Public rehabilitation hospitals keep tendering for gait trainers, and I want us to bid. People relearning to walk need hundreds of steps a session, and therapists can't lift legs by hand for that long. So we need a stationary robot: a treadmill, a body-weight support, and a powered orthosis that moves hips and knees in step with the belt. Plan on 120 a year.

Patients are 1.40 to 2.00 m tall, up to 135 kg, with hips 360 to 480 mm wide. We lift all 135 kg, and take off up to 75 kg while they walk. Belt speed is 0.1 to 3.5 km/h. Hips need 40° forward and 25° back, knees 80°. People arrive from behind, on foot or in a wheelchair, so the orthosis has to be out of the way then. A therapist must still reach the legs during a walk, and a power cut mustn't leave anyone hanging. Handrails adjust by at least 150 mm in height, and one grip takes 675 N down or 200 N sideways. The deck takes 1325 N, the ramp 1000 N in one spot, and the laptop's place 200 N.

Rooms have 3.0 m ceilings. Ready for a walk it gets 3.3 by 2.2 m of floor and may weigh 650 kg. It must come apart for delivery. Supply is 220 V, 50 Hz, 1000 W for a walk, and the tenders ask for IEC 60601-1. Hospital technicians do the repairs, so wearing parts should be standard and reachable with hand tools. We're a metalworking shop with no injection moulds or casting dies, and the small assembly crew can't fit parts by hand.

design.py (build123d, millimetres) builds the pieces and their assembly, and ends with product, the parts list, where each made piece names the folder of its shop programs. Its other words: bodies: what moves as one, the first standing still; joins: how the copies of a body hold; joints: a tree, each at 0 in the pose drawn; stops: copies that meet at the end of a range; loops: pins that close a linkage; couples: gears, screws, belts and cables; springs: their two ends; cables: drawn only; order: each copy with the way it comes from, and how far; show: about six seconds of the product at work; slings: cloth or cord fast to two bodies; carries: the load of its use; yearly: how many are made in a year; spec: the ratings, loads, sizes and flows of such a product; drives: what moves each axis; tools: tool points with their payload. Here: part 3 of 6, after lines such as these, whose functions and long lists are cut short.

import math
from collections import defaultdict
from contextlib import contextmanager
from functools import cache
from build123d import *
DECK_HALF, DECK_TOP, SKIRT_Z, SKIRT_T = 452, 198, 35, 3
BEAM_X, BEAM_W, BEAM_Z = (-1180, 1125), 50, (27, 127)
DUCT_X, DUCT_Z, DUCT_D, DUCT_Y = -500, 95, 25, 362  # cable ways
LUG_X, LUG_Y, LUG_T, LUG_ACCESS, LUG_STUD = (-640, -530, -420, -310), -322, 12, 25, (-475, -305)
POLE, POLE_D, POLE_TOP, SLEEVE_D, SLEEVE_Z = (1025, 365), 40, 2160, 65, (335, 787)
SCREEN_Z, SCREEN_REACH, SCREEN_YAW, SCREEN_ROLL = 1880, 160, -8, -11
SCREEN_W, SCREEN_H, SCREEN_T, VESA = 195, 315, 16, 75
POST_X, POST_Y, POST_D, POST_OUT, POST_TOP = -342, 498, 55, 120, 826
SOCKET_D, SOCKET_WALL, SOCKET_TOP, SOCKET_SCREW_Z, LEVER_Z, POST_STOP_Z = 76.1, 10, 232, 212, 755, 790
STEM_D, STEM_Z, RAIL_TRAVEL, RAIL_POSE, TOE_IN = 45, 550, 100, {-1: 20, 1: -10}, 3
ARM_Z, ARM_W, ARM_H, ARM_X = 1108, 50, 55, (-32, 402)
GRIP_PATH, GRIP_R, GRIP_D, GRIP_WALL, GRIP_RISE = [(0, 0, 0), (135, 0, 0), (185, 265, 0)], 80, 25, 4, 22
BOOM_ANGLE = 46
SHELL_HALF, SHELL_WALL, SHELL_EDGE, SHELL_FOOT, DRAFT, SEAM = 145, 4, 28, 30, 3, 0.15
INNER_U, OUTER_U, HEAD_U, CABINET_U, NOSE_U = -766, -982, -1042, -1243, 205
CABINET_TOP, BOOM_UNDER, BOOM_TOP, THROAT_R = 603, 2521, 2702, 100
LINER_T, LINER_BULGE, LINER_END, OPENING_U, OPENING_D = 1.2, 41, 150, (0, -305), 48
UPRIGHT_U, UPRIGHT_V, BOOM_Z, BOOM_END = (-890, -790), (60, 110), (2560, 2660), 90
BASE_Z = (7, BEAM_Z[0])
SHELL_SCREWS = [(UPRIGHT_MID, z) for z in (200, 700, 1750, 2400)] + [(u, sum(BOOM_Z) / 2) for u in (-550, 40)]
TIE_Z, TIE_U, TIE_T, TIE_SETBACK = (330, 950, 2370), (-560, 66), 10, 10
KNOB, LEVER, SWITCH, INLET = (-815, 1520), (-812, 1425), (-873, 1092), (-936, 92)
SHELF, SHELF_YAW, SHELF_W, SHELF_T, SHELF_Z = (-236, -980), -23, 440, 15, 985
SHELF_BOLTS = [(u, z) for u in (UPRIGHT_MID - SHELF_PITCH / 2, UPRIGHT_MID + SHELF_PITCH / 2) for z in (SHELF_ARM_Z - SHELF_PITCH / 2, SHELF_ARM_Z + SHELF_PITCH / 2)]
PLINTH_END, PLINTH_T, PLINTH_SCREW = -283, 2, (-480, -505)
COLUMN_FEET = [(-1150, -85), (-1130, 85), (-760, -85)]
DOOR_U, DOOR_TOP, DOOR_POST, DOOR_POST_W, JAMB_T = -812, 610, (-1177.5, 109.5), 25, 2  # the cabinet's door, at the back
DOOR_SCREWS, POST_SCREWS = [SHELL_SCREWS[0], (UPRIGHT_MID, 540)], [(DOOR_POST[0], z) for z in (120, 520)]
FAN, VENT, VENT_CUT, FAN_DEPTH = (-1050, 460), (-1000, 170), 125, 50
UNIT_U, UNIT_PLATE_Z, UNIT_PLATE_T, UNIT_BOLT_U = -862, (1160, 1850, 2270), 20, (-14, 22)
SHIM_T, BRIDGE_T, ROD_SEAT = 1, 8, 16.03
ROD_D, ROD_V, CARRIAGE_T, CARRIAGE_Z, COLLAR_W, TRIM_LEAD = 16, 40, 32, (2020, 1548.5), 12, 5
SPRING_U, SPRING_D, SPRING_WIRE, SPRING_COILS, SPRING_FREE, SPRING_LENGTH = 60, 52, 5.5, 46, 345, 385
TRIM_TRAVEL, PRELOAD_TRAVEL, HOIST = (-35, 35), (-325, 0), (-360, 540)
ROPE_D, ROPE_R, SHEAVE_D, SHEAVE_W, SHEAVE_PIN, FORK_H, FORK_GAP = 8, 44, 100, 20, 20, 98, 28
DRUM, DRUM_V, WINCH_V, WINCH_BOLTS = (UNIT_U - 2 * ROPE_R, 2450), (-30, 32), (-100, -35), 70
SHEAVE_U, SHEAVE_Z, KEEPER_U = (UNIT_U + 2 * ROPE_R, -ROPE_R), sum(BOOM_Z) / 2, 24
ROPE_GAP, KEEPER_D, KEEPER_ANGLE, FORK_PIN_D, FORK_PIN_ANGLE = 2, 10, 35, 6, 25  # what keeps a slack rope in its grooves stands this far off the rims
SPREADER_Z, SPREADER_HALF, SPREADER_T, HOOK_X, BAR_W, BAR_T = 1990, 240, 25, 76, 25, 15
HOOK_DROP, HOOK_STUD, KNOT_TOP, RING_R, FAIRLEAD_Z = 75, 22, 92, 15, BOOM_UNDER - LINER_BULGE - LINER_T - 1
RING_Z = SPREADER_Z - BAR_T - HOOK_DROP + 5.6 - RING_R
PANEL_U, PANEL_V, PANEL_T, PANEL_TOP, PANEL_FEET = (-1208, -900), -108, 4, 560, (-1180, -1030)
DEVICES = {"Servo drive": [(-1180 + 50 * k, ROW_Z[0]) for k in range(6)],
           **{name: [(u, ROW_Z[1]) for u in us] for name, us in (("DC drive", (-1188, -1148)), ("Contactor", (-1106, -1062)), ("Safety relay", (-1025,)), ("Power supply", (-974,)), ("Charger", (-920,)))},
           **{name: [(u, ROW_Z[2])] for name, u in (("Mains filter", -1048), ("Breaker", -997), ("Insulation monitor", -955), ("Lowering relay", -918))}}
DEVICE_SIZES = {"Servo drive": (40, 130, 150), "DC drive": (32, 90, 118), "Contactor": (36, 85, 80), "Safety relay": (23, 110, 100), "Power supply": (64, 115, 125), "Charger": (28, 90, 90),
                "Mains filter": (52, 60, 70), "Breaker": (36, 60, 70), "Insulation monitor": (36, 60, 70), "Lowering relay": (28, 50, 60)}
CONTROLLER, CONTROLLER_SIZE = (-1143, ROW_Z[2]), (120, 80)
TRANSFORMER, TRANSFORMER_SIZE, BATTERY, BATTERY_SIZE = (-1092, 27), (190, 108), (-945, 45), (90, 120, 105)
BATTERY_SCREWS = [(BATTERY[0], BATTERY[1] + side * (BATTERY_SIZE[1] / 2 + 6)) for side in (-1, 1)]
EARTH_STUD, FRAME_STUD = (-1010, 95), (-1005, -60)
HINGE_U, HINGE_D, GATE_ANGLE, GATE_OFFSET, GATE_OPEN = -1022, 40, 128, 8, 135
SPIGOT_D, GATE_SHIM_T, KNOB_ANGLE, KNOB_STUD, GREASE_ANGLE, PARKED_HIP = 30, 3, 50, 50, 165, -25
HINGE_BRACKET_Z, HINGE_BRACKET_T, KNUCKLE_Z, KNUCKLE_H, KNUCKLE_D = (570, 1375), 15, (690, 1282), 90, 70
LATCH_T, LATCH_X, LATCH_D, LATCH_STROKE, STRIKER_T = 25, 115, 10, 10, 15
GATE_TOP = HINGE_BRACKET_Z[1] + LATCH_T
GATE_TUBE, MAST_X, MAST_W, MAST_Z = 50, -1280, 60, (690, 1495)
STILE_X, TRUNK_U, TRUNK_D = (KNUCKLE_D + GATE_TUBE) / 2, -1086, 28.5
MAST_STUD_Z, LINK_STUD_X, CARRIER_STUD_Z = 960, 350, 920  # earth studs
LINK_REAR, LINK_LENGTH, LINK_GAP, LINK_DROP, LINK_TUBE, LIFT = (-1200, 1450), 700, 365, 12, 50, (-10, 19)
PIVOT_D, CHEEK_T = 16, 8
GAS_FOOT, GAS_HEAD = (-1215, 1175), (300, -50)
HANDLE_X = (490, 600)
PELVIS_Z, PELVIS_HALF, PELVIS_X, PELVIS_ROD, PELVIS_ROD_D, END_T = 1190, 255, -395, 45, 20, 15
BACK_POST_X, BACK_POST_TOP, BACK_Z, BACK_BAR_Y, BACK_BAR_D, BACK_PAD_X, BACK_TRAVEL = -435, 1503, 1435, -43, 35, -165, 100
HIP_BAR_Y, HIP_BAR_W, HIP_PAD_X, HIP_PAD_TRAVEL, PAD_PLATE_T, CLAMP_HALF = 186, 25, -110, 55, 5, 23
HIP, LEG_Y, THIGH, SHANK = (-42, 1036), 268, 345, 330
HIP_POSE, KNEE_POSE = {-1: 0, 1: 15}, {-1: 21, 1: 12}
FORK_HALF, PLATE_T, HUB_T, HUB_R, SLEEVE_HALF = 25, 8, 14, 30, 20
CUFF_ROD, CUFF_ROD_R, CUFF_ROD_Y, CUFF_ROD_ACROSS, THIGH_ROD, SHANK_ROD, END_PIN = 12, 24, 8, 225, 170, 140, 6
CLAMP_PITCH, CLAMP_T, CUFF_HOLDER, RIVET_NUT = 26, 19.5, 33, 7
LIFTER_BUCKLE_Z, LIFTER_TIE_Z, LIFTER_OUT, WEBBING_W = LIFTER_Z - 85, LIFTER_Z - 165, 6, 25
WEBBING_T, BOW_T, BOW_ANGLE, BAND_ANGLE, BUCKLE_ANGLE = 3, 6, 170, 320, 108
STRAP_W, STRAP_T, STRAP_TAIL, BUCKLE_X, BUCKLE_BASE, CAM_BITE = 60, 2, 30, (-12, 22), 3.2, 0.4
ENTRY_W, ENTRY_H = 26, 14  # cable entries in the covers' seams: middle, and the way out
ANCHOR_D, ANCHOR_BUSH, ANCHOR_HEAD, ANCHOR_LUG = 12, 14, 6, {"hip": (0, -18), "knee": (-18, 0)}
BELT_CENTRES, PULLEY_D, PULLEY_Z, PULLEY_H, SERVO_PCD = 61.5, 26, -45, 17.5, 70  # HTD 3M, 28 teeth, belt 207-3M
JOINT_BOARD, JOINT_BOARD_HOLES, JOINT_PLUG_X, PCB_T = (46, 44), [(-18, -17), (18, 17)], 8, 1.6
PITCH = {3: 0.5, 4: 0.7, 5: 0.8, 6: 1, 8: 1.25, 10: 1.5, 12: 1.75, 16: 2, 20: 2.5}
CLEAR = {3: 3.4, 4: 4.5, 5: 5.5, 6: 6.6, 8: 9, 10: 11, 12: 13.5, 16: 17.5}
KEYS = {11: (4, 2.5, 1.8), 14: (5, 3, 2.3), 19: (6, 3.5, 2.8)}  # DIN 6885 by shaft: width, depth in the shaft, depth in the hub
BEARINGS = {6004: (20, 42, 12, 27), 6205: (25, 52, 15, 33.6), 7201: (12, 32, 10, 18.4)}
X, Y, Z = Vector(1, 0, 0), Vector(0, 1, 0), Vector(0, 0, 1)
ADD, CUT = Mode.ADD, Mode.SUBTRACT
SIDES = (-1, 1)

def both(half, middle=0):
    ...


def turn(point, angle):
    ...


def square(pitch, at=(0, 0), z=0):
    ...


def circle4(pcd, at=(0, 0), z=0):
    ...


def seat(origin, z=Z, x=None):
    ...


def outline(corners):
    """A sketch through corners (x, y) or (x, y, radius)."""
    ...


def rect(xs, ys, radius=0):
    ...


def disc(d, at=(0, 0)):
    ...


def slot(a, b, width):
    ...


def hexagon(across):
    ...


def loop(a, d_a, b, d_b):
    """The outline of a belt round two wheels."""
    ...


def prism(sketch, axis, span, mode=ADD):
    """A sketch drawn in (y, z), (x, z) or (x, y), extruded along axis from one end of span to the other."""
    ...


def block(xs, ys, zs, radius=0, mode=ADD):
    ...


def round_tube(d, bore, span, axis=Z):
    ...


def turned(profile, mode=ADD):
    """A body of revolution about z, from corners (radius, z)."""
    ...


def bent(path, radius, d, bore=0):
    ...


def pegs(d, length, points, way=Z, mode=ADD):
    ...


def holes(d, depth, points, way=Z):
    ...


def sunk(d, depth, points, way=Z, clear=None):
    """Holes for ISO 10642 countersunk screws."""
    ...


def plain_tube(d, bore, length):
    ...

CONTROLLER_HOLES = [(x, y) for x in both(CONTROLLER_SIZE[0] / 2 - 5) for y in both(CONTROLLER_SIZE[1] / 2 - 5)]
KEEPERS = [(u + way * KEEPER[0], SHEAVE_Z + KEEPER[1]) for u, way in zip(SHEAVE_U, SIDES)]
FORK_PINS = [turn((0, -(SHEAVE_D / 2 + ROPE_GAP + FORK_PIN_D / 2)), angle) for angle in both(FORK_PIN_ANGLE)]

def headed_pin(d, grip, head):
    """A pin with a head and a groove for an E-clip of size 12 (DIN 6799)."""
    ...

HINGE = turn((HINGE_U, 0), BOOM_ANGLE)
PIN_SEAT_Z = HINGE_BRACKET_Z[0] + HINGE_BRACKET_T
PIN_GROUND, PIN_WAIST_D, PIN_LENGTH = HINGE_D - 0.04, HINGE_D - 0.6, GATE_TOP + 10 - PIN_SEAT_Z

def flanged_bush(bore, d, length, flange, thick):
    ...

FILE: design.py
def make_handwheel():
    with BuildPart() as part:
        revolve(Plane.XZ * disc(13, (43.5, 26)), Axis.Z)
        round_tube(28, 0, (0, 28))
        prism(Rot(0, 0, 45) * rect(both(42), both(9)), Z, (21, 28))
        holes(12, 26, [(0, 0, 0)])
        holes(5, 14, [(0, 14, 10)], -Y)
        pegs(17, 55, [(*turn((42, 0), 225), 28)])
    return part.part


def make_anchor_pin():
    """Its gauges read the drive's push and pull; the lug holds it in, and keeps it from turning."""
    r, length, lug = ANCHOR_D / 2 - 0.01, 2 * (FORK_HALF + PLATE_T), math.hypot(*ANCHOR_LUG["hip"])
    with BuildPart() as part:
        turned([(0, -length), (r - 1, -length), (r, 1 - length), (r, 0), (9, 0), (9, ANCHOR_HEAD), (0, ANCHOR_HEAD)])
        prism(slot((0, 0), (lug, 0), 10), Z, (0, 2))
        holes(CLEAR[4], 2, [(lug, 0, 0)])
    return part.part


def make_magnet():
    return plain_tube(6, 0, 3)


def make_winch_gear():
    """Its output axis is z, its motor hangs toward -y."""
    low, high = WINCH_V
    with BuildPart() as part:
        block(both(50), both(55), WINCH_V, 14)
        prism(disc(60, (-45, (low + high) / 2)), Y, (-70, 60))
        prism(rect(both(30, -45), both(30, (low + high) / 2), 9), Y, (-235, -70))
        prism(rect(both(20, -45), both(20, (low + high) / 2), 4), Y, (60, 88))  # limit switch, set to both ends of the rope's travel
        holes(25.1, 55, [(0, 0, high)], -Z)
        holes(8, 16, square(WINCH_BOLTS, z=low))
    return part.part


def make_winch_shaft():
    with BuildPart() as part:
        round_tube(25, 0, (WINCH_V[1] - 55, DRUM_V[1]))
        block((10, 15.5), both(3.98), (DRUM_V[0] + 5, DRUM_V[1] - 5))
    return part.part


def make_load_pin():
    """The lug on its head keeps its gauges in line with the load."""
    with BuildPart() as part:
        add(headed_pin(SHEAVE_PIN, 2 * UPRIGHT_V[1] + 0.3, 32))
        prism(slot((0, 0), (KEEPER_U, 0), 14), Z, (0, 4))
        holes(CLEAR[5], 4, [(KEEPER_U, 0, 0)])
    return part.part


def eye(d, outside, wire, stud):
    with BuildPart() as part:
        revolve(Pos(0, 0, outside / 2 + 2) * (Plane.XY * disc(wire, (outside / 2 - wire / 2, 0))), Axis((0, 0, outside / 2 + 2), Y))
        round_tube(2 * d, 0, (0, 5))
        pegs(d, stud, [(0, 0, 0)], -Z)
    return part.part


def make_spring_eye():
    return eye(8, 36, 8, 13)


def make_rope_swivel():
    with BuildPart() as part:
        turned([(0, -22), (5, -22), (5, 0), (9, 0), (9, 14), (6, 16), (6, 20), (0, 20)])
        prism(outline([(-9, 18), (9, 18), (14, 62, 12), (-14, 62, 12)]), Y, both(6))
        holes(13, 12, [(0, -6, 48)], Y)
    return part.part


def make_rope_knot():
    """The rope's bight through the swivel's eye, and its turns round the standing part."""
    with BuildPart() as part:
        revolve(Pos(0, 0, 59.8) * (Plane.XY * disc(ROPE_D, (0, 12))), Axis((0, 0, 59.8), X))
        for k in range(3):
            turned([(0, KNOT_TOP - 8 * k - 9), (11, KNOT_TOP - 8 * k - 9, 4), (11, KNOT_TOP - 8 * k, 4), (0, KNOT_TOP - 8 * k)])
    return part.part


def make_snap_hook():
    with BuildPart() as part:
        turned([(0, -HOOK_STUD), (3, -HOOK_STUD), (3, 0), (7, 0), (7, 12), (0, 12)])
        ring = loop((0, 18), 14, (0, HOOK_DROP - 13), 26).wire()
        with BuildSketch(Plane(ring @ 0, z_dir=ring % 0)) as section:
            Circle(3)
        add(Plane.YZ * sweep(section.sketch, ring, mode=Mode.PRIVATE))
    return part.part


def make_harness_ring():
    with BuildPart() as part:
        revolve(disc(5, (RING_R, 0)), Axis.Y)
    return part.part


def make_harness():
    """Drawn round the patient, with its origin on the floor under the rope."""
    vest, front, back, half = (1090, 1290), 98, -110, 158
    with BuildPart() as part:
        block((back, front), both(half), vest, 85)
        for z in (1110, 1175, 1240):
            block((back - 2, front + 3), both(half + 3), (z, z + 38), 87)
            block((front, front + 11), both(28), (z - 3, z + 41), 4)
        block((back + 10, front - 10), both(half - 10), (vest[0] - 1, vest[1] + 1), 75, CUT)
        for side in SIDES:
            for x in both(HOOK_X):
                low, top = Vector(0.7 * x - 6, side * (half - 12), vest[1] - 30), Vector(x, side * SPREADER_HALF, RING_Z - RING_R - 12)
                with BuildSketch(Plane(low, z_dir=Z, x_dir=X)) as section:
                    Rectangle(26, 4)
                extrude(section.sketch, (top - low).length, dir=(top - low).normalized())
                block(both(9, x), both(5, top.Y), (top.Z - 12, top.Z + 19))
                add(Pos(x, top.Y, RING_Z) * make_harness_ring(), mode=CUT)
                block(both(18, 0.55 * x - 6), both(3, side * (half - 9)), (985, vest[0] + 15))
            with Locations(Location((-8, side * 82, 955), (side * 42, 0, 0))):
                Cylinder(92, 55)
                Cylinder(82, 55, mode=CUT)
    return part.part


def knob(d, stud, lobes, reach, hub):
    """Its origin is the tip of its stud."""
    with BuildPart() as part:
        round_tube(d, 0, (0, stud))
        round_tube(hub, 0, (stud, stud + hub))
        for k in range(lobes):
            prism(loop((0, 0), hub, turn((reach, 0), 360 * k / lobes), 0.55 * hub), Z, (stud + 0.55 * hub, stud + 1.05 * hub))
    return part.part


def make_star_knob():
    return knob(10, KNOB_STUD, 3, 34, 28)


def make_short_knob():
    return knob(6, 20, 2, 12, 14)


def make_long_knob():
    return knob(6, 43, 2, 12, 14)


def make_clamp_lever():
    with BuildPart() as part:
        round_tube(10, 0, (0, 15))
        round_tube(20, 0, (15, 28))
        prism(slot((0, 0), (95, 0), 17), Z, (20, 29))
    return part.part


def make_plunger_body():
    bore = LATCH_D / 2 + 0.04
    with BuildPart() as part:
        round_tube(20, 0, (0, LATCH_T))
        prism(hexagon(22), Z, (LATCH_T, LATCH_T + 8))
        turned([(0, 0), (bore, 0), (bore, 6), (7, 6), (7, 9 + LATCH_STROKE), (bore, 9 + LATCH_STROKE), (bore, LATCH_T + 8), (0, LATCH_T + 8)], CUT)
    return part.part


def make_plunger_pin():
    r, top = LATCH_D / 2, LATCH_T + 8
    with BuildPart() as part:
        turned([(0, -LATCH_STROKE), (r - 1, -LATCH_STROKE), (r, 1 - LATCH_STROKE), (r, 6), (6.9, 6), (6.9, 9), (r, 9), (r, top), (10, top), (10, top + 12), (15, top + 15), (15, top + 23, 4), (0, top + 23)])
    return part.part

def make_shoulder_screw():
    with BuildPart() as part:
        turned([(0, -CHEEK_T), (4, -CHEEK_T), (4, 0), (5, 0), (5, 12), (8, 12), (8, 19), (0, 19)])
        prism(hexagon(5), Z, (15, 19), CUT)
    return part.part


def gas_eye():
    round_tube(20, 0, both(5.8), Y)
    holes(10.1, 12, [(0, -6, 0)], Y)


def make_gas_tube():
    with BuildPart() as part:
        block(both(6), both(5.8), (6, 42))
        turned([(0, 40), (11, 40), (14, 43), (14, 235), (7.05, 235), (7.05, 46), (0, 46)])
        gas_eye()
    return part.part


def make_gas_rod():
    with BuildPart() as part:
        block(both(6), both(5.8), (-42, -6))
        round_tube(14, 0, (-240, -40))
        gas_eye()
    return part.part


def make_link_handle():
    half = (HANDLE_X[1] - HANDLE_X[0]) / 2
    with BuildPart() as part:
        bent([(-half, 0, 0), (-half, 0, 38), (half, 0, 38), (half, 0, 0)], 14, 12)
        holes(5, 12, [(x, 0, 0) for x in both(half)])
    return part.part


def tube_plug(outside, inside, radius):
    # The ribs of all tube plugs are 1 larger than the bore; they are drawn as pressed in
    with BuildPart() as part:
        block(both(outside[0] / 2), both(outside[1] / 2), (0, 4), radius)
        block(both(inside[0] / 2), both(inside[1] / 2), (-12, 0), 5)
    return part.part


def make_post_plug():
    return tube_plug((46, 46), (34, 34), 6)


def make_arm_plug():
    return tube_plug((ARM_W, ARM_H), (ARM_W - 8, ARM_H - 8), 5)


def make_mast_plug():
    return tube_plug((80, MAST_W), (70, MAST_W - 10), 10)


def make_stile_plug():
    return tube_plug((GATE_TUBE, GATE_TUBE), (GATE_TUBE - 10, GATE_TUBE - 10), 10)


def make_hip_bar_plug():
    return tube_plug((HIP_BAR_W, HIP_BAR_W), (HIP_BAR_W - 6, HIP_BAR_W - 6), 6)


def round_plug(d, bore, depth):
    """Its soft ribs are drawn as the bore squeezes them"""
    with BuildPart() as part:
        turned([(0, -depth), (bore / 2, -depth), (bore / 2, 0), (d / 2, 0), (d / 2, 3, 2), (0, 3)])
    return part.part


def make_pole_plug():
    return round_plug(POLE_D, POLE_D - 4, 12)


def make_hole_plug():
    with BuildPart() as part:
        turned([(0, -6), (LUG_ACCESS / 2, -6), (LUG_ACCESS / 2, 0), (14.5, 0), (13.5, 1), (0, 1)])
    return part.part


def make_bar_plug():
    return round_plug(BACK_BAR_D, BACK_BAR_D - 5, 8)


def make_foam_grip():
    with BuildPart() as part:
        bent([(62, 0, 0), *GRIP_PATH[1:]], GRIP_R, 38, GRIP_D)
    return part.part


def make_grip_plug():
    with BuildPart() as part:
        turned([(0, -12), (GRIP_D / 2 - GRIP_WALL, -12), (GRIP_D / 2 - GRIP_WALL, 0), (19, 0), (19, 8, 6), (0, 8)])
    return part.part


def make_hand_control():
    with BuildPart() as part:
        round_tube(46, 38, both(10))
        prism(rect(both(26), (21, 41), 7), Z, both(30))
        for z in both(13):
            pegs(14, 2, [(0, 41, z)], Y)
    return part.part


def make_stop_base():
    with BuildPart() as part:
        block(both(42), both(42), (0, 28), 8)
        block(both(38), both(38), (4, 28), 5, CUT)
        holes(CLEAR[4], 4, [(x, 0, 0) for x in both(20)])
        holes(7, 5, [(-42, 0, 12)], X)
    return part.part


def make_stop_lid():
    with BuildPart() as part:
        block(both(42), both(42), (28, 46), 8)
        round_tube(68, 0, (46, 56))
        block(both(12), both(15), (8, 28))  # contact blocks
    return part.part


def make_stop_button():
    with BuildPart() as part:
        turned([(0, 56), (43, 56), (43, 102, 42), (0, 102)])
    return part.part


def pad(width, height, thick):
    with BuildPart() as part:
        block(both(width / 2), both(height / 2), (0, thick), 26)
        fillet(part.edges().group_by(Axis.Z)[-1], 14)
    return part.part


def make_back_pad():
    return pad(200, 252, 45)


def make_hip_pad():
    return pad(130, 125, 34)


def make_cam_buckle():
    """Drawn shut, its cam biting into the strap, whose tail leaves toward x."""
    face = BUCKLE_BASE + STRAP_T
    with BuildPart() as part:
        block(BUCKLE_X, both(STRAP_W / 2 + 4), (0, face + 3), 4)
        block(BUCKLE_X, both(STRAP_W / 2 + 0.3), (BUCKLE_BASE, face), mode=CUT)
        block((9, 17), both(STRAP_W / 2), (face - CAM_BITE, face))
        holes(12, face + 3 - BUCKLE_BASE, [(0, 0, face + 3)], -Z)
        sunk(5, BUCKLE_BASE, [(0, 0, BUCKLE_BASE)], -Z)
    return part.part


def make_strap_buckle():
    """Drawn shut, its cam biting into the strap."""
    with BuildPart() as part:
        block(both(16), both(22), (0, 9), 4)
        block(both(WEBBING_W / 2 + 0.3), both(22), (LIFTER_OUT - WEBBING_T, LIFTER_OUT), mode=CUT)
        block(both(12), both(4, 12), (LIFTER_OUT, 9), mode=CUT)
        block(both(WEBBING_W / 2), (-8, 0), (LIFTER_OUT - CAM_BITE, LIFTER_OUT))
    return part.part


def make_spring_pin():
    return plain_tube(3, 1.8, CUFF_ROD + 6)


def make_rivet_nut():
    # The bulge behind the wall is left off
    r = RIVET_NUT / 2
    with BuildPart() as part:
        turned([(2.5, -9), (r, -9), (r, -0.5), (r + 0.5, 0), (2.5, 0)])
    return part.part


def make_lifter_spring():
    with BuildPart() as part:
        round_tube(18, 0, (0, 41))
        block(both(1.5), both(6), (33, 41), mode=CUT)
        holes(4, 8, [(0, 0, 0)])
    return part.part


def device(name):
    """A unit on the panel, z out of it, with a screw tab above and below."""
    width, depth, height = DEVICE_SIZES[name]
    with BuildPart() as part:
        block(both(width / 2), both(height / 2), (0, depth), 2)
        block(both(9), both(height / 2 + 12), (0, 2), 3)
        holes(CLEAR[4], 2, [(0, y, 0) for y in both(height / 2 + 6)])
        for y in both(height / 4):
            block(both(width / 5), both(height / 6, y), (depth, depth + 10))  # terminal plugs
    return part.part


def make_lock_washer():
    return plain_tube(8, 4.3, 0.9)


def make_earth_lug():
    with BuildPart() as part:
        prism(loop((0, 0), 9, (0, -9), 4), Z, (0, 0.8))
        prism(disc(4, (0, 2)), Y, (-15, -7))
        holes(4.3, 0.8, [(0, 0, 0)])
    return part.part


def make_duct_sleeve():
    return flanged_bush(DUCT_D - 2.4, DUCT_D, BEAM_W, DUCT_D + 7, 2)


def make_rail_grommet():
    return plain_tube(DUCT_D, DUCT_D - 2.4, SKIRT_T)


def make_grommet():
    # The lips of the grommets are left off
    return plain_tube(16, 9, 6)


def make_cable_entry():
    """The two halves of a cover squeeze it on the cables' jackets, so that the plugs inside take no pull."""
    with BuildPart() as part:
        block(both(ENTRY_W / 2 + 2), both(ENTRY_H / 2 + 2), both(4.5), 2)
        block(both(ENTRY_W), both(ENTRY_H), both(2.5), mode=CUT)
        block(both(ENTRY_W / 2), both(ENTRY_H / 2), both(2.5))
        block(both(11), both(3.5), both(4.5), 3, mode=CUT)
    return part.part


def make_transformer():
    d, height = TRANSFORMER_SIZE
    with BuildPart() as part:
        turned([(4.5, 0), (d / 2, 0, 15), (d / 2, height, 20), (30, height), (26, height - 4), (4.5, height - 4)])
    return part.part


def make_battery():
    width, length, height = BATTERY_SIZE
    with BuildPart() as part:
        block(both(width / 2), both(length / 2), (0, height), 4)
        block(both(12), both(length / 2 + 12), (0, 2), 3)
        holes(CLEAR[4], 2, [(0, y, 0) for y in both(length / 2 + 6)])
    return part.part


def vent(depth):
    """A louvred grille with a dust mat, for a square cut-out; two barbs snap behind the door."""
    half = VENT_CUT / 2 - 0.2
    with BuildPart() as part:
        block(both(half + 12), both(half + 12), (0, 6), 8)
        block(both(half), both(half), (-depth, 0), 6)
        block(both(half - 1.5), both(half - 1.5), (-depth, -1), 5, CUT)
        for side in SIDES:
            prism(outline([(side * half, -SHELL_WALL - 0.1), (side * (half + 0.8), -SHELL_WALL - 0.1), (side * half, -SHELL_WALL - 4)]), Y, both(15))
        for k in range(-5, 6):
            block(both(half - 8), both(3, 10 * k), (-1, 6), mode=CUT)
    return part.part


def make_vent_filter():
    return vent(12)


def make_filter_fan():
    # The fan's rotor is left off
    with BuildPart() as part:
        add(vent(12))
        block(both(VENT_CUT / 2 - 0.2), both(VENT_CUT / 2 - 0.2), (-FAN_DEPTH, -12), 6)
        holes(116, FAN_DEPTH - 12, [(0, 0, -FAN_DEPTH)])
        round_tube(45, 0, (-FAN_DEPTH, -20))
        for angle in (45, 135):
            prism(Rot(0, 0, angle) * rect(both(65), both(3)), Z, (-FAN_DEPTH, 4 - FAN_DEPTH))
    return part.part


def make_junction_box():
    with BuildPart() as part:
        block(both(27), both(40), (0, 40), 6)
        block(both(8), both(52), (0, 2), 3)
        holes(CLEAR[4], 2, [(0, y, 0) for y in both(46)])
    return part.part


def panel_bush():
    round_tube(16, 0, (-24, 0))


def make_relief_knob():
    with BuildPart() as part:
        panel_bush()
        turned([(0, 0), (23, 0), (23, 6), (19, 8), (17, 26, 5), (0, 26)])
    return part.part


def make_lever_plate():
    with BuildPart() as part:
        panel_bush()
        prism(slot((0, 5), (0, -62), 36), Z, (0, 2))
        prism(slot((0, 2), (0, -25), 12), Z, (1, 2), CUT)
    return part.part


def make_release_lever():
    with BuildPart() as part:
        round_tube(6, 0, (1, 18))
        with Locations((0, 0, 25)):
            Sphere(10)
    return part.part


def make_main_switch():
    with BuildPart() as part:
        panel_bush()
        block(both(13), both(15), (0, 3), 2)
    return part.part


def make_switch_rocker():
    with BuildPart() as part:
        prism(outline([(-10, 3), (10, 3), (10, 9), (0, 6), (-10, 5)]), X, both(8))
    return part.part


def make_mains_inlet():
    with BuildPart() as part:
        round_tube(23.6, 0, (-28, 0))
        block(both(25), both(25), (0, 3), 4)
        holes(CLEAR[3], 3, [(x, 0, 0) for x in both(19)])
        block(both(7), both(9), (-13, 3), 3, CUT)
    return part.part


def make_mains_plug():
    with BuildPart() as part:
        prism(rect(both(14), both(17), 7), Z, (3, 32))
        round_tube(13, 0, (32, 48))
        block(both(7), both(9), (-12, 3), 3)
    return part.part


def make_light_barrier():
    return plain_tube(5, 0, 27)


def shaft_collar(bore, outside, width):
    with BuildPart() as part:
        round_tube(outside, bore + 0.04, (0, width))
        holes(6, outside / 2, [(0, 0, width / 2)], Y)
    return part.part


def make_shaft_collar():
    return shaft_collar(ROD_D, 28, COLLAR_W)


def make_rod_collar():
    return shaft_collar(PELVIS_ROD_D, 32, 14)


def make_screen():
    """Its back lies at z = 0."""
    with BuildPart() as part:
        block(both(SCREEN_W / 2), both(SCREEN_H / 2), (0, SCREEN_T), 5)
        block(both(SCREEN_W / 2 - 6), (18 - SCREEN_H / 2, SCREEN_H / 2 - 6), (SCREEN_T - 1, SCREEN_T), mode=CUT)
        holes(4, 8, square(VESA))  # VESA 75
    return part.part


def make_screen_glass():
    with BuildPart() as part:
        block(both(SCREEN_W / 2 - 6), (18 - SCREEN_H / 2, SCREEN_H / 2 - 6), (SCREEN_T - 1, SCREEN_T))
    return part.part


def make_ball_arm():
    """Its origin is the ball's centre; the stud points along z, the socket opens toward y."""
    length = SCREEN_REACH - 44
    with BuildPart() as part:
        turned([(0, -20), (20, -20, 8), (20, 24, 8), (13, 26), (13, length), (5, length), (5, length + 12), (0, length + 12)])
        Sphere(13, mode=CUT)
        holes(20, 22, [(0, 0, 0)], Y)
    return part.part


def make_ball_plate():
    with BuildPart() as part:
        Sphere(13)
        round_tube(11, 0, (0, 40))
        block(both(VESA / 2 + 8), both(VESA / 2 + 8), (40, 43), 8)
        holes(CLEAR[4], 3, square(VESA, z=40))
    return part.part


LID = Location((0, 76, 18), (82, 0, 0))


def make_laptop():
    with BuildPart() as part:
        block(both(170), (-164, 80), (0, 18), 8)
        block(both(150), (-60, 55), (17, 18), mode=CUT)
        block(both(55), (-150, -80), (17.5, 18), mode=CUT)
        add(LID * Pos(0, 120, -4) * Solid.make_box(340, 250, 8, Plane((-170, -125, -4))))
    return part.part


def make_laptop_display():
    with BuildPart() as part:
        block(both(160), (42, 236), (0, 0.6))
    return part.part


def make_mouse():
    with BuildPart() as part:
        prism(slot((0, -24), (0, 24), 60), Z, (0, 28))
        fillet(part.edges().group_by(Axis.Z)[-1], 22)
    return part.part


def make_pendant():
    """Hangs by its knob in the shelf's notch."""
    with BuildPart() as part:
        prism(outline([(-30, -0.5), (-58, -148, 8), (2, -148, 8), (30, -0.5)]), Y, both(14))
        turned([(0, -1), (6, -1), (6, SHELF_T), (10, SHELF_T), (10, SHELF_T + 4, 2), (0, SHELF_T + 4)])
        for k in range(3):
            pegs(18, 1.5, [(-7 - 7 * k, -14, -38 - 36 * k)], -Y)
    return part.part


def make_pendant_socket():
    with BuildPart() as part:
        block(both(12), both(12), (-55, 0), 4)
    return part.part


# ---------------------------------------------------------------- where the pieces lie, and in what order they go in

places, bodies, order, fasteners = defaultdict(list), defaultdict(list, frame=[]), [], {}
joins, joints, loops, couples, drives, stops, springs, slings, cables = [], [], [], [], [], [], [], [], []
bench = [order]
STANDARDS = {"Cap": "ISO4762", "Button": "ISO7380", "Sunk": "ISO10642", "Set": "ISO4026"}
WHITE_HEADS = ("Sunk screw M5x16", "Button screw M4x10")
HERE = Location()


def listed(vector):
    return [round(v, 4) for v in vector]


class Frame:
    """A coordinate system on one of the robot's bodies."""

    def __init__(self, body, place=HERE):
        self.body, self.place = body, place

    def __mul__(self, place):
        return Frame(self.body, self.place * place)

    def on(self, body):
        return Frame(body, self.place)

    def point(self, *point):
        return listed((self.place * Pos(*(point or (0, 0, 0)))).position)

    def way(self, vector):
        return listed((self.place * Pos(vector)).position - self.place.position)

    def copy(self, name, spot=HERE):
        places[name].append(self.place * spot)
        bodies[self.body].append(f"{name}-{len(places[name])}")
        return bodies[self.body][-1]

    def step(self, copies, way, travel=80, **words):
        bench[-1].append({"put": copies, **(words or {"from": self.way(way), "travel": travel})})
        return copies[0] if len(copies) == 1 else copies

    def put(self, name, *spots, way=Z, travel=80, **words):
        return self.step([self.copy(name, spot) for spot in spots or [HERE]], way, travel, **words)

    def screws(self, kind, d, length, points, way=Z, reach=5, **words):
        """Screws whose heads bear at points and look along way; a set screw's point is its tip."""
        name = f"{kind} screw M{d}x{length}"
        fasteners[name] = {"bought": f"{STANDARDS[kind]} M{d}x{length}", "finish": "white paint" if name in WHITE_HEADS else "stainless steel"}
        return self.put(name, *[seat(Vector(p) + way * (length if kind == "Set" else 0), way) for p in points], way=way, travel=length + reach, **words)

    def dowels(self, d, length, points, way, into, reach=5):
        name = f"Dowel {d}x{length}"
        fasteners[name] = bought(f"hardened dowel pin ISO 8734 {d} x {length}", "steel", round(0.0061 * d * d * length, 1))
        pins = [self.copy(name, seat(p, way)) for p in points]
        self.step(pins, way, length + reach)
        for pin in pins:
            join("press", pin, *into)
        return pins

    def standoffs(self, d, length, points, way=Z, reach=10):
        name = f"Standoff M{d}x{length}"
        fasteners[name] = bought(f"hexagon standoff M{d} x {length}, male and female", "zinc steel", round(0.013 * d * d * length + 0.5),
                                 thread(d, (0, 0, 0), -Z * (d + 2), True), thread(d, (0, 0, length), -Z * min(3 * d, length - 1)))
        return self.put(name, *[seat(p, way) for p in points], way=way, travel=d + reach)

    def key(self, shaft, d, length, z):
        """A parallel key on the x side of a shaft of diameter d about z."""
        width, depth, _ = KEYS[d]
        name = f"Key {width}x{length}"
        fasteners[name] = bought(f"parallel key DIN 6885 A {width} x {width} x {length}", "steel", round(0.0074 * width * width * length, 1))
        join("press", shaft, self.put(name, seat((d / 2 - depth, 0, z), X, Z), way=X, travel=6))

    def bearing(self, size, spot, inner, way, housing):
        """The outer ring on this body, pressed into housing; the inner ring on the body inner."""
        rings = [self.copy(f"Outer ring {size}", spot), self.on(inner).copy(f"Inner ring {size}", spot)]
        self.step(rings, way, 30)
        join("press", rings[0], housing)
        return rings[1]

    def joint(self, name, kind, moves, axis, span=None, at=(0, 0, 0), **words):
        joints.append({"name": name, "type": kind, "on": self.body, "moves": moves, "at": self.point(*at), "axis": self.way(axis), **({"range": listed(span)} if span else {}), **words})


@contextmanager
def group(name, frame, way, travel=150, **words):
    """What is built aside, and then goes in as one."""
    bench.append([])
    yield
    steps = bench.pop()
    steps[0] = {"put": steps[0]["put"]}
    order.append({"group": name, "steps": steps})
    frame.step(["@" + name], way, travel, **words)


def join(how, first, *others):
    joins.extend([first, other, how] for other in others)


def stop(joint, span, *pairs):
    stops.extend({"joint": joint, "at": end, "between": list(pair)} for end, pair in zip(span, pairs))


def thread(d, start, run, male=False, pitch=None):
    return {"male": male, "d": d, "pitch": pitch or PITCH[d], "from": listed(start), "to": listed(Vector(start) + run)}


def bought(what, finish, grams, *threads, **words):
    return {"bought": what, "finish": finish, "grams": grams, **({"threads": list(threads)} if threads else {}), **words}


def copies(name, shape):
    return [place * shape for place in places[name]]


def hand(side):
    return "left" if side > 0 else "right"


def about(side):
    """Turns what is drawn for the left side to that side."""
    return Rot(0, 0, 90 - 90 * side)


floor = Frame("frame")
column = floor * Rot(0, 0, BOOM_ANGLE)
unit = column * Pos(UNIT_U, 0, 0)
gate = Frame("gate", Location((*HINGE, 0), (0, 0, GATE_ANGLE)))
mast = Frame("gate")
upper_link = Frame("upper link", Location((LINK_REAR[0], 0, LINK_REAR[1]), (0, LINK_DROP, 0)))
lower_link = Frame("lower link", Pos(0, 0, -LINK_GAP) * upper_link.place)
carrier = Frame("carrier")
pelvis = carrier * Pos(PELVIS_X, 0, PELVIS_Z)
shelf = floor * Location((*SHELF, SHELF_Z), (0, 0, SHELF_YAW))
ball = floor * Pos(POLE[0] - SCREEN_REACH, POLE[1], SCREEN_Z)
screen = ball * Rot(0, 0, SCREEN_YAW) * Rot(0, SCREEN_ROLL, 0) * seat((0, 0, 0), -Y, X)
hips = {side: Frame(f"{hand(side)} slide", Pos(HIP[0], side * LEG_Y, HIP[1])) for side in SIDES}
thighs = {side: hips[side].on(f"{hand(side)} thigh") * Rot(0, -HIP_POSE[side], 0) for side in SIDES}
knees = {side: thighs[side].on(f"{hand(side)} lower thigh") * Pos(0, 0, -THIGH) for side in SIDES}
shanks = {side: knees[side].on(f"{hand(side)} shank") * Rot(0, KNEE_POSE[side], 0) for side in SIDES}
rails = {side: Frame(f"{hand(side)} handrail", Location((POST_X, side * (POST_Y + POST_OUT), ARM_Z + RAIL_POSE[side]), (0, 0, -side * TOE_IN))) for side in SIDES}
actuators, belt_buckles = {}, []
HOISTED = {"winch": math.degrees(HOIST[0] / ROPE_R)}


def post_socket(side, plate):
    spot = floor * Pos(POST_X, side * POST_Y, 0) * about(side)
    join("weld", socket := spot.put("Post socket"), plate)
    join("press", socket, spot.put("Grommet", seat((0, -SOCKET_D / 2, DUCT_Z), Y), way=Y, travel=12))


def build_column():
    """MAG fillet welds; powder-coated as one."""
    v = sum(UPRIGHT_V) / 2
    plate = column.put("Base plate")
    uprights = column.put("Upright", *[Pos(0, y, 0) for y in both(v)])
    join("weld", plate, *uprights)
    for boom, upright in zip(booms := column.put("Boom tube", *[Pos(0, y, 0) for y in both(v)]), uprights):
        join("weld", boom, upright)
    for tie in column.put("Tie", *[seat((UPRIGHT_U[1] - TIE_SETBACK - TIE_T, 0, z), X, -Z) for z in TIE_Z], way=X):
        join("weld", tie, *uprights)
    for tie in column.put("Tie", *[Pos(u, 0, BOOM_Z[0] + TIE_SETBACK) for u in TIE_U], way=-Z):
        join("weld", tie, *booms)
    brackets = [column.put(name, Pos(HINGE_U, 0, z), way=-X) for name, z in zip(("Hinge bracket", "Latch bracket"), HINGE_BRACKET_Z)]
    for bracket in brackets:
        join("weld", bracket, *uprights)
    join("weld", brackets[0], column.put("Hinge collar", Pos(HINGE_U, 0, PIN_SEAT_Z), way=-X))
    join("weld", column.put("Winch plate", seat((DRUM[0], 10 - WINCH_V[0], DRUM[1]), -Y, X), way=-X), uprights[1])
    post_socket(-1, plate)
    join("weld", uprights[0], *column.put("Shelf boss", *[seat((u, -UPRIGHT_V[1], z), -Y) for u, z in SHELF_BOLTS], way=-Y))
    join("weld", plate, column.put("Door post", Pos(*DOOR_POST, 0)))
    join("weld", uprights[1], column.put("Door jamb", way=Y))
    join("weld", column.put("Drum guard", Pos(DRUM[0], 0, DRUM[1]), way=-X), *uprights)
    for keeper in column.put("Rope keeper", *[seat((u, -UPRIGHT_V[1], z), Y) for u, z in KEEPERS], way=Y, travel=240):
        join("weld", keeper, *booms)
    column.put("Column foot", *[Pos(*spot, 0) for spot in COLUMN_FEET], way=-Z, travel=30)


def sheave(name, frame, spacer):
    """A rope pulley about y, with its bearing and a spacer on each side."""
    frame.joint(name, "hinge", name, Y)
    half = BEARINGS[6004][2] / 2
    wheel = frame.on(name).put("Sheave", seat((0, 0, 0), Y))
    frame.on(name).bearing(6004, seat((0, -half, 0), Y), frame.body, Y, wheel)
    for side in SIDES:
        frame.put(spacer, seat((0, side * half, 0), Y * side), way=Y * side, travel=10)


def collar(frame, spot, way, travel):
    """A shaft collar that ends a slide's travel."""
    ring = frame.put("Shaft collar", spot, way=way, travel=travel)
    (frame * spot).screws("Set", 6, 8, [(0, ROD_D / 2, COLLAR_W / 2)], Y, 30)
    return ring


def carriage_stops(name, z):
    for side in SIDES:
        rod = unit * Pos(0, side * ROD_V, z) * about(side)
        sleeve = rod.put(name, travel=UNIT_PLATE_Z[2] + 60 - z)
        rod.screws("Set", 6, 8, [(0, ROD_D / 2, 20)], Y, 30)
    return sleeve


def build_spring_unit():
    """Two springs of 2 N/mm relieve up to 75 kg; a heavier load pulls the trim carriage onto its upper stops."""
    trim, preload = unit.on("trim carriage"), unit.on("preload carriage")
    with group("spring unit", unit, X, 300):
        unit.put("Unit plate", Pos(0, 0, UNIT_PLATE_Z[0]))
        unit.put("Guide rod", *[Pos(0, v, UNIT_PLATE_Z[0]) for v in both(ROD_V)])
        for name, frame, k, travel, lead, rated, peak, speed in (("preload", preload, 0, PRELOAD_TRAVEL, 4, 2000, 3000, 20), ("trim", trim, 1, TRIM_TRAVEL, TRIM_LEAD, 700, 1500, 250)):
            base, z, title = UNIT_PLATE_Z[k], CARRIAGE_Z[1 - k], name.capitalize()
            with group(f"{name} motor", unit, Z if k else -Z, 500):
                case, screw = unit.copy(f"{title} motor", Pos(0, 0, base)), unit.on(f"{name} screw").copy(f"{title} screw", Pos(0, 0, base))
                nut = frame.copy(f"{title} nut", seat((0, 0, z), -Z))
                unit.step([case, screw, nut], Z)
                if k:
                    unit.put("Unit plate", Pos(0, 0, base), travel=220)
                    unit.screws("Cap", 5, 30, circle4(SERVO_PCD, z=base + UNIT_PLATE_T))
            if not k:
                unit.screws("Cap", 5, 30, circle4(SERVO_PCD, z=base + UNIT_PLATE_T))
            rod_top = UNIT_PLATE_Z[2] + 60 - z - travel[0] + COLLAR_W
            lower = carriage_stops("Lower stop", base + UNIT_PLATE_T) if k else collar(unit, Pos(0, ROD_V, z + travel[0] - COLLAR_W), Z, rod_top)
            with group(f"{name} carriage", unit, Z, rod_top):
                carriage = frame.put("Carriage", Pos(0, 0, z))
                join("press", carriage, *frame.put("Linear bush", *[Pos(0, v, z + 1) for v in both(ROD_V)]))
                way, face = (-Z, z) if k else (Z, z + CARRIAGE_T)
                frame.put("Spring eye", *[seat((u, 0, face), way, Y) for u in both(SPRING_U)], way=way, travel=20)
                if k:
                    fork = frame.put("Sheave fork", Pos(0, 0, z + CARRIAGE_T))
                    frame.screws("Cap", 6, 25, [(u, 0, z + CARRIAGE_T + 10) for u in both(24)])
                    axle = frame * Pos(0, 0, z + CARRIAGE_T + FORK_H)
                    with group("moving sheave", frame, Z):
                        sheave("moving sheave", axle, "Fork spacer")
                    axle.dowels(SHEAVE_PIN, 45, [(0, -22.5, 0)], Y, [fork])
                    axle.dowels(FORK_PIN_D, 45, [(x, -22.5, dz) for x, dz in FORK_PINS], Y, [fork])
            top = z + CARRIAGE_T + travel[1]
            upper = carriage_stops("Upper stop", top) if k else collar(unit, Pos(0, ROD_V, top), Z, rod_top)
            unit.joint(name, "slide", frame.body, Z, travel, (0, ROD_V, z))
            stop(name, travel, (carriage, lower), (carriage, upper))
            unit.joint(f"{name} screw", "hinge", f"{name} screw", Z, at=(0, 0, base))
            couples.append({"follows": f"{name} screw", "drive": name, "ratio": -360 / lead, "between": [screw, nut], "unit": True})
            drives.append({"joint": name, "by": [case, screw], "rated": rated, "peak": peak, "speed": speed})
        unit.put("Unit plate", Pos(0, 0, UNIT_PLATE_Z[2]))
        for side in SIDES:
            unit.screws("Set", 6, 10, [(0, side * (ROD_V + ROD_D / 2), z + UNIT_PLATE_T / 2) for z in UNIT_PLATE_Z], Y * side)
        low = (CARRIAGE_Z[0] + CARRIAGE_Z[1] + CARRIAGE_T - SPRING_LENGTH) / 2
        for u in both(SPRING_U):
            spring = unit.put("Support spring", Pos(u, 0, low), way=X * (u / SPRING_U))
            springs.append({"copy": spring, "from": [preload.body, unit.point(u, 0, low)], "to": [trim.body, unit.point(u, 0, low + SPRING_LENGTH)]})
    for side in SIDES:
        levels = [z + UNIT_PLATE_T / 2 for z in UNIT_PLATE_Z]
        unit.put("Unit shim", *[Pos(0, side * (UPRIGHT_V[0] - SHIM_T / 2), z) for z in levels], way=-X)
        unit.put("Bridge plate", *[Pos(0, side * (UPRIGHT_V[1] + BRIDGE_T / 2), z) for z in levels], way=Y * side)
        unit.screws("Cap", 8, 70, [(u, side * (UPRIGHT_V[1] + BRIDGE_T), z) for u in UNIT_BOLT_U for z in levels], Y * side)


def build_hoist():
    winch = column * Pos(DRUM[0], 0, DRUM[1])
    lying = seat((0, 0, 0), -Y, X)
    with group("winch", column, -X, 200):
        gear, shaft = winch.copy("Winch gear", lying), winch.on("drum").copy("Winch shaft", lying)
        winch.step([gear, shaft], Z)
        drum = winch.on("drum").put("Drum", lying, way=-Y)
        winch.on("drum").screws("Set", 8, 20, [(15.5, 10, 0)], X)
    winch.screws("Cap", 8, 25, [(x, 10 - WINCH_V[0], z) for x, z, _ in square(WINCH_BOLTS)], Y)
    winch.joint("winch", "hinge", "drum", Y, (math.degrees(HOIST[0] / ROPE_R), math.degrees(HOIST[1] / ROPE_R)))
    drives.append({"joint": "winch", "by": [gear, shaft], "rated": 63, "peak": 150, "speed": 90, "brake": True})
    for name, u, pin, way in zip(("inner sheave", "outer sheave"), SHEAVE_U, ("Sheave pin", "Load pin"), (X, -X)):
        axle = column * Pos(u, 0, SHEAVE_Z)
        with group(name, axle, Z, path=[axle.way(way * 30), axle.way(Z * 150)]):
            sheave(name, axle, "Boom spacer")
        axle.put(pin, seat((0, UPRIGHT_V[1], 0), Y, X), way=Y, travel=240)
        join("snap", axle.put("E clip", seat((0, -UPRIGHT_V[1] - 0.32, 0), -Y, X), way=-Z, travel=25), f"{pin}-1")
    axle.screws("Cap", 5, 10, [(KEEPER_U, UPRIGHT_V[1] + 4, 0)], Y)
    floor.joint("hoist", "cord", "harness", -Z, HOIST, (0, 0, FAIRLEAD_Z))
    couples.append({"follows": "hoist", "drive": "winch", "ratio": math.radians(ROPE_R), "drum": drum})


def earth_stud(frame):
    frame.put("Lock washer")
    frame.put("Earth lug", Pos(0, 0, 0.9))
    frame.screws("Cap", 4, 8, [(0, 0, 1.7)])


def build_panel():
    """Its units face the door."""
    face = lambda u, z, out=0: seat((u, PANEL_V + out, z), Y, -X)
    earth_stud(column * seat((*FRAME_STUD, BASE_Z[1]), Z, Y))
    column.put("Transformer", Pos(*TRANSFORMER, BASE_Z[1]), path=[column.way(X * 30), column.way(Y * 220)])
    column.screws("Cap", 8, 120, [(*TRANSFORMER, BASE_Z[1] + TRANSFORMER_SIZE[1] - 4)])
    column.put("Battery", Pos(*BATTERY, BASE_Z[1]), way=Y, travel=200)
    column.screws("Cap", 4, 10, [(*spot, BASE_Z[1] + 2) for spot in BATTERY_SCREWS], path=[column.way(Z * 130), column.way(Y * 250)])
    with group("panel", column, -X, 400):
        panel = column.put("Panel", Pos(0, 0, BASE_Z[1]))
        join("press", panel, column.put("Grommet", face(*INLET, -PANEL_T), way=Y, travel=10))
        for name, spots in DEVICES.items():
            column.put(name, *[face(*spot) for spot in spots], way=Y)
            column.screws("Cap", 4, 8, [(u, PANEL_V + 2, z + dz) for u, z in spots for dz in both(DEVICE_SIZES[name][2] / 2 + 6)], Y)
        earth_stud(column * face(*EARTH_STUD))
        corners = lambda out: [(CONTROLLER[0] - x, PANEL_V + out, CONTROLLER[1] + y) for x, y in CONTROLLER_HOLES]
        column.standoffs(3, 6, corners(0), Y)
        column.put("Controller board", face(*CONTROLLER, 6), way=Y)
        column.screws("Button", 3, 6, corners(6 + PCB_T), Y)
    column.screws("Cap", 6, 16, [(u, PANEL_V + 24, BASE_Z[1] + PANEL_T) for u in PANEL_FEET], path=[column.way(Z * 22), column.way(X * -400)])

def build_gate():
    """Welded on a mandrel that keeps the knuckles in line. The plunger latches it shut; the knobs take out the play, and hold it open.

    It swings with the legs parked rearward, clear of the left handrail post, and then stands with the whole orthosis beside the ramp.
    """
    hinge = column * Pos(HINGE_U, 0, 0)
    middles = [z + KNUCKLE_H / 2 for z in KNUCKLE_Z]
    knob_way, grease_way = (Vector(*turn((1, 0), angle)) for angle in (KNOB_ANGLE, GREASE_ANGLE))
    hinge.put("Gate shim", Pos(0, 0, KNUCKLE_Z[0] - 2 - GATE_SHIM_T), travel=20)
    with group("gate", gate, Y, 200):
        stile = gate.put("Gate stile", Pos(STILE_X, GATE_OFFSET, 0))
        join("weld", stile, *(knuckles := gate.put("Knuckle", *[Pos(0, 0, z) for z in middles], way=-X)))
        join("weld", stile, *(arms := gate.put("Gate arm", *[Pos(0, GATE_OFFSET, z) for z in middles], way=X)))
        join("weld", arms[1], gate.put("Striker", Pos(LATCH_X, GATE_OFFSET, middles[1] + 30)))
        join("weld", post := mast.put("Mast", Pos(MAST_X, 0, 0), way=Y), *arms)
        for side in SIDES:
            join("weld", post, *mast.put("Mast lug", *[Pos(LINK_REAR[0], side * (MAST_W + CHEEK_T) / 2, LINK_REAR[1] - dz) for dz in (0, LINK_GAP)], way=Y * side))
        join("weld", post, mast.put("Spring lug", Pos(GAS_FOOT[0], 6, GAS_FOOT[1]), way=X))
        for knuckle, z in zip(knuckles, middles):
            for side in SIDES:
                join("press", gate.put("Knuckle bush", seat((0, 0, z + side * KNUCKLE_H / 2), Z * side), way=Z * side, travel=30), knuckle)
        gate.screws("Button", 5, 8, [grease_way * (KNUCKLE_D / 2) + Z * z for z in middles], grease_way)  # close the grease holes
        earth_stud(mast * seat((MAST_X, MAST_W / 2, MAST_STUD_Z), Y, -Z))
        join("press", mast.put("Mast plug", Pos(MAST_X, 0, MAST_Z[1])), post)
        join("press", gate.put("Stile plug", Pos(STILE_X, GATE_OFFSET, GATE_TOP)), stile)
    pin = hinge.put("Hinge pin", Pos(0, 0, PIN_SEAT_Z), travel=850)
    hinge.screws("Cap", 8, 40, [(-30, 0, PIN_SEAT_Z - HINGE_BRACKET_T / 2)], -X)  # through the spigot: the pin can neither turn nor lift
    gate.on("frame").screws("Set", 8, 12, [(0, PIN_GROUND / 2, GATE_TOP - LATCH_T / 2)], Y, 80)
    latch = gate.on("frame") * Pos(LATCH_X, GATE_OFFSET, HINGE_BRACKET_Z[1])
    plunger = latch.step([latch.on("latch").copy("Plunger pin"), latch.copy("Plunger body")], Z)
    latch.joint("latch", "slide", "latch", Z, (0, LATCH_STROKE), holds_by="hand")
    stop("latch", (0, LATCH_STROKE), plunger, plunger)
    knobs = gate.put("Star knob", *[seat(knob_way * (PIN_GROUND / 2) + Z * z, knob_way, -Z) for z in middles], way=knob_way, travel=25)
    parked = {f"{hand(side)} hip": PARKED_HIP - HIP_POSE[side] for side in SIDES}
    hinge.joint("gate", "hinge", "gate", Z, (0, GATE_OPEN), (0, 0, middles[0]), holds_by=[knobs[0], pin], after={"latch": LATCH_STROKE, **HOISTED, **parked})
    stop("gate", (0, GATE_OPEN), (stile, "Latch bracket-1"), (stile, "Latch bracket-1"))


def build_shells():
    standoff = SHELL_HALF - SHELL_WALL - UPRIGHT_V[1]
    upright, on_face = seat((0, 0, 0), -Y, X), lambda spot, out=0: seat((spot[0], -SHELL_HALF - out, spot[1]), -Y, X)
    screws, post_v = {-1: SHELL_SCREWS, 1: SHELL_SCREWS + DOOR_SCREWS[1:]}, DOOR_POST[1] + DOOR_POST_W / 2
    for side in SIDES:
        column.standoffs(5, standoff, [(u, side * UPRIGHT_V[1], z) for u, z in screws[side]], Y * side)
    column.standoffs(5, round(SHELL_HALF - SHELL_WALL - post_v), [(u, post_v, z) for u, z in POST_SCREWS], Y)
    column.standoffs(5, BOOM_Z[0] + TIE_SETBACK - BOOM_UNDER + LINER_BULGE, [(u, 0, BOOM_Z[0] + TIE_SETBACK) for u in TIE_U], -Z, 100)
    column.put("Back shell", upright, path=[column.way(move) for move in (Y * 122 + X * 6, X * 64, Y * 40, X * 1400)])
    with group("door", floor, -X, 400):
        door = column.put("Cabinet door", upright)
        for name, (u, z) in (("Filter fan", FAN), ("Vent filter", VENT)):
            join("snap", door, column.put(name, seat((u, SHELL_HALF, z), Y, -X), way=Y, travel=60))
    with group("front shell", column, -Y, 300):
        column.put("Front shell", upright)
        for names, spot in ((["Relief knob"], KNOB), (["Lever plate", "Release lever"], LEVER), (["Main switch", "Switch rocker"], SWITCH)):
            column.step([column.copy(name, on_face(spot)) for name in names], -Y, 40)
            column.put("Panel nut", seat((spot[0], SHELL_WALL - SHELL_HALF, spot[1]), Y), way=Y, travel=30)
        inlet = column.put("Mains inlet", on_face(INLET), way=-Y)
        column.screws("Button", 3, 10, [(u, -SHELL_HALF - 3, INLET[1]) for u in both(19, INLET[0])], -Y)
        column.put("Inlet nut", *[seat((u, SHELL_WALL - SHELL_HALF, INLET[1]), Y) for u in both(19, INLET[0])], way=Y, travel=35)
        join("press", column.put("Mains plug", on_face(INLET), way=-Y), inlet)
    for side in SIDES:
        column.screws("Sunk", 5, 16, [(u, side * SHELL_HALF, z) for u, z in screws[side] + POST_SCREWS * (side > 0)], Y * side)
    boom = column * seat((0, 0, BOOM_UNDER), -Z, X)
    with group("boom liner", column, -Z + X * 0.3, 100):
        liner = boom.put("Boom liner")
        join("glue", liner, boom.put("Liner corner", Pos(INNER_U + THROAT_R, 0, 0), way=-X), boom.put("Liner nose", Pos(LINER_END, 0, 0), way=X))
        join("snap", liner, *boom.put("Rope bush", *[Pos(u, 0, LINER_BULGE + LINER_T) for u in OPENING_U]))
    boom.screws("Button", 5, 10, [(u, 0, LINER_BULGE + LINER_T) for u in TIE_U])
    floor.standoffs(5, DECK_TOP - PLINTH_T - BASE_Z[1], [(*PLINTH_SCREW, BASE_Z[1])], reach=250)
    with group("plinth", floor, Z, 300):
        join("weld", column.put("Plinth top"), column.put("Plinth wall", way=-Z))
    floor.screws("Button", 5, 10, [(*PLINTH_SCREW, DECK_TOP)], reach=100)
    column.standoffs(5, INNER_U + LINER_BULGE - UPRIGHT_U[1] + TIE_SETBACK, [(UPRIGHT_U[1] - TIE_SETBACK, 0, z) for z in TIE_Z], X, 100)
    inner = column * seat((INNER_U, 0, 0), X, Z)
    inner.put("Column liner")
    inner.screws("Button", 5, 10, [(z, 0, LINER_BULGE + LINER_T) for z in TIE_Z])
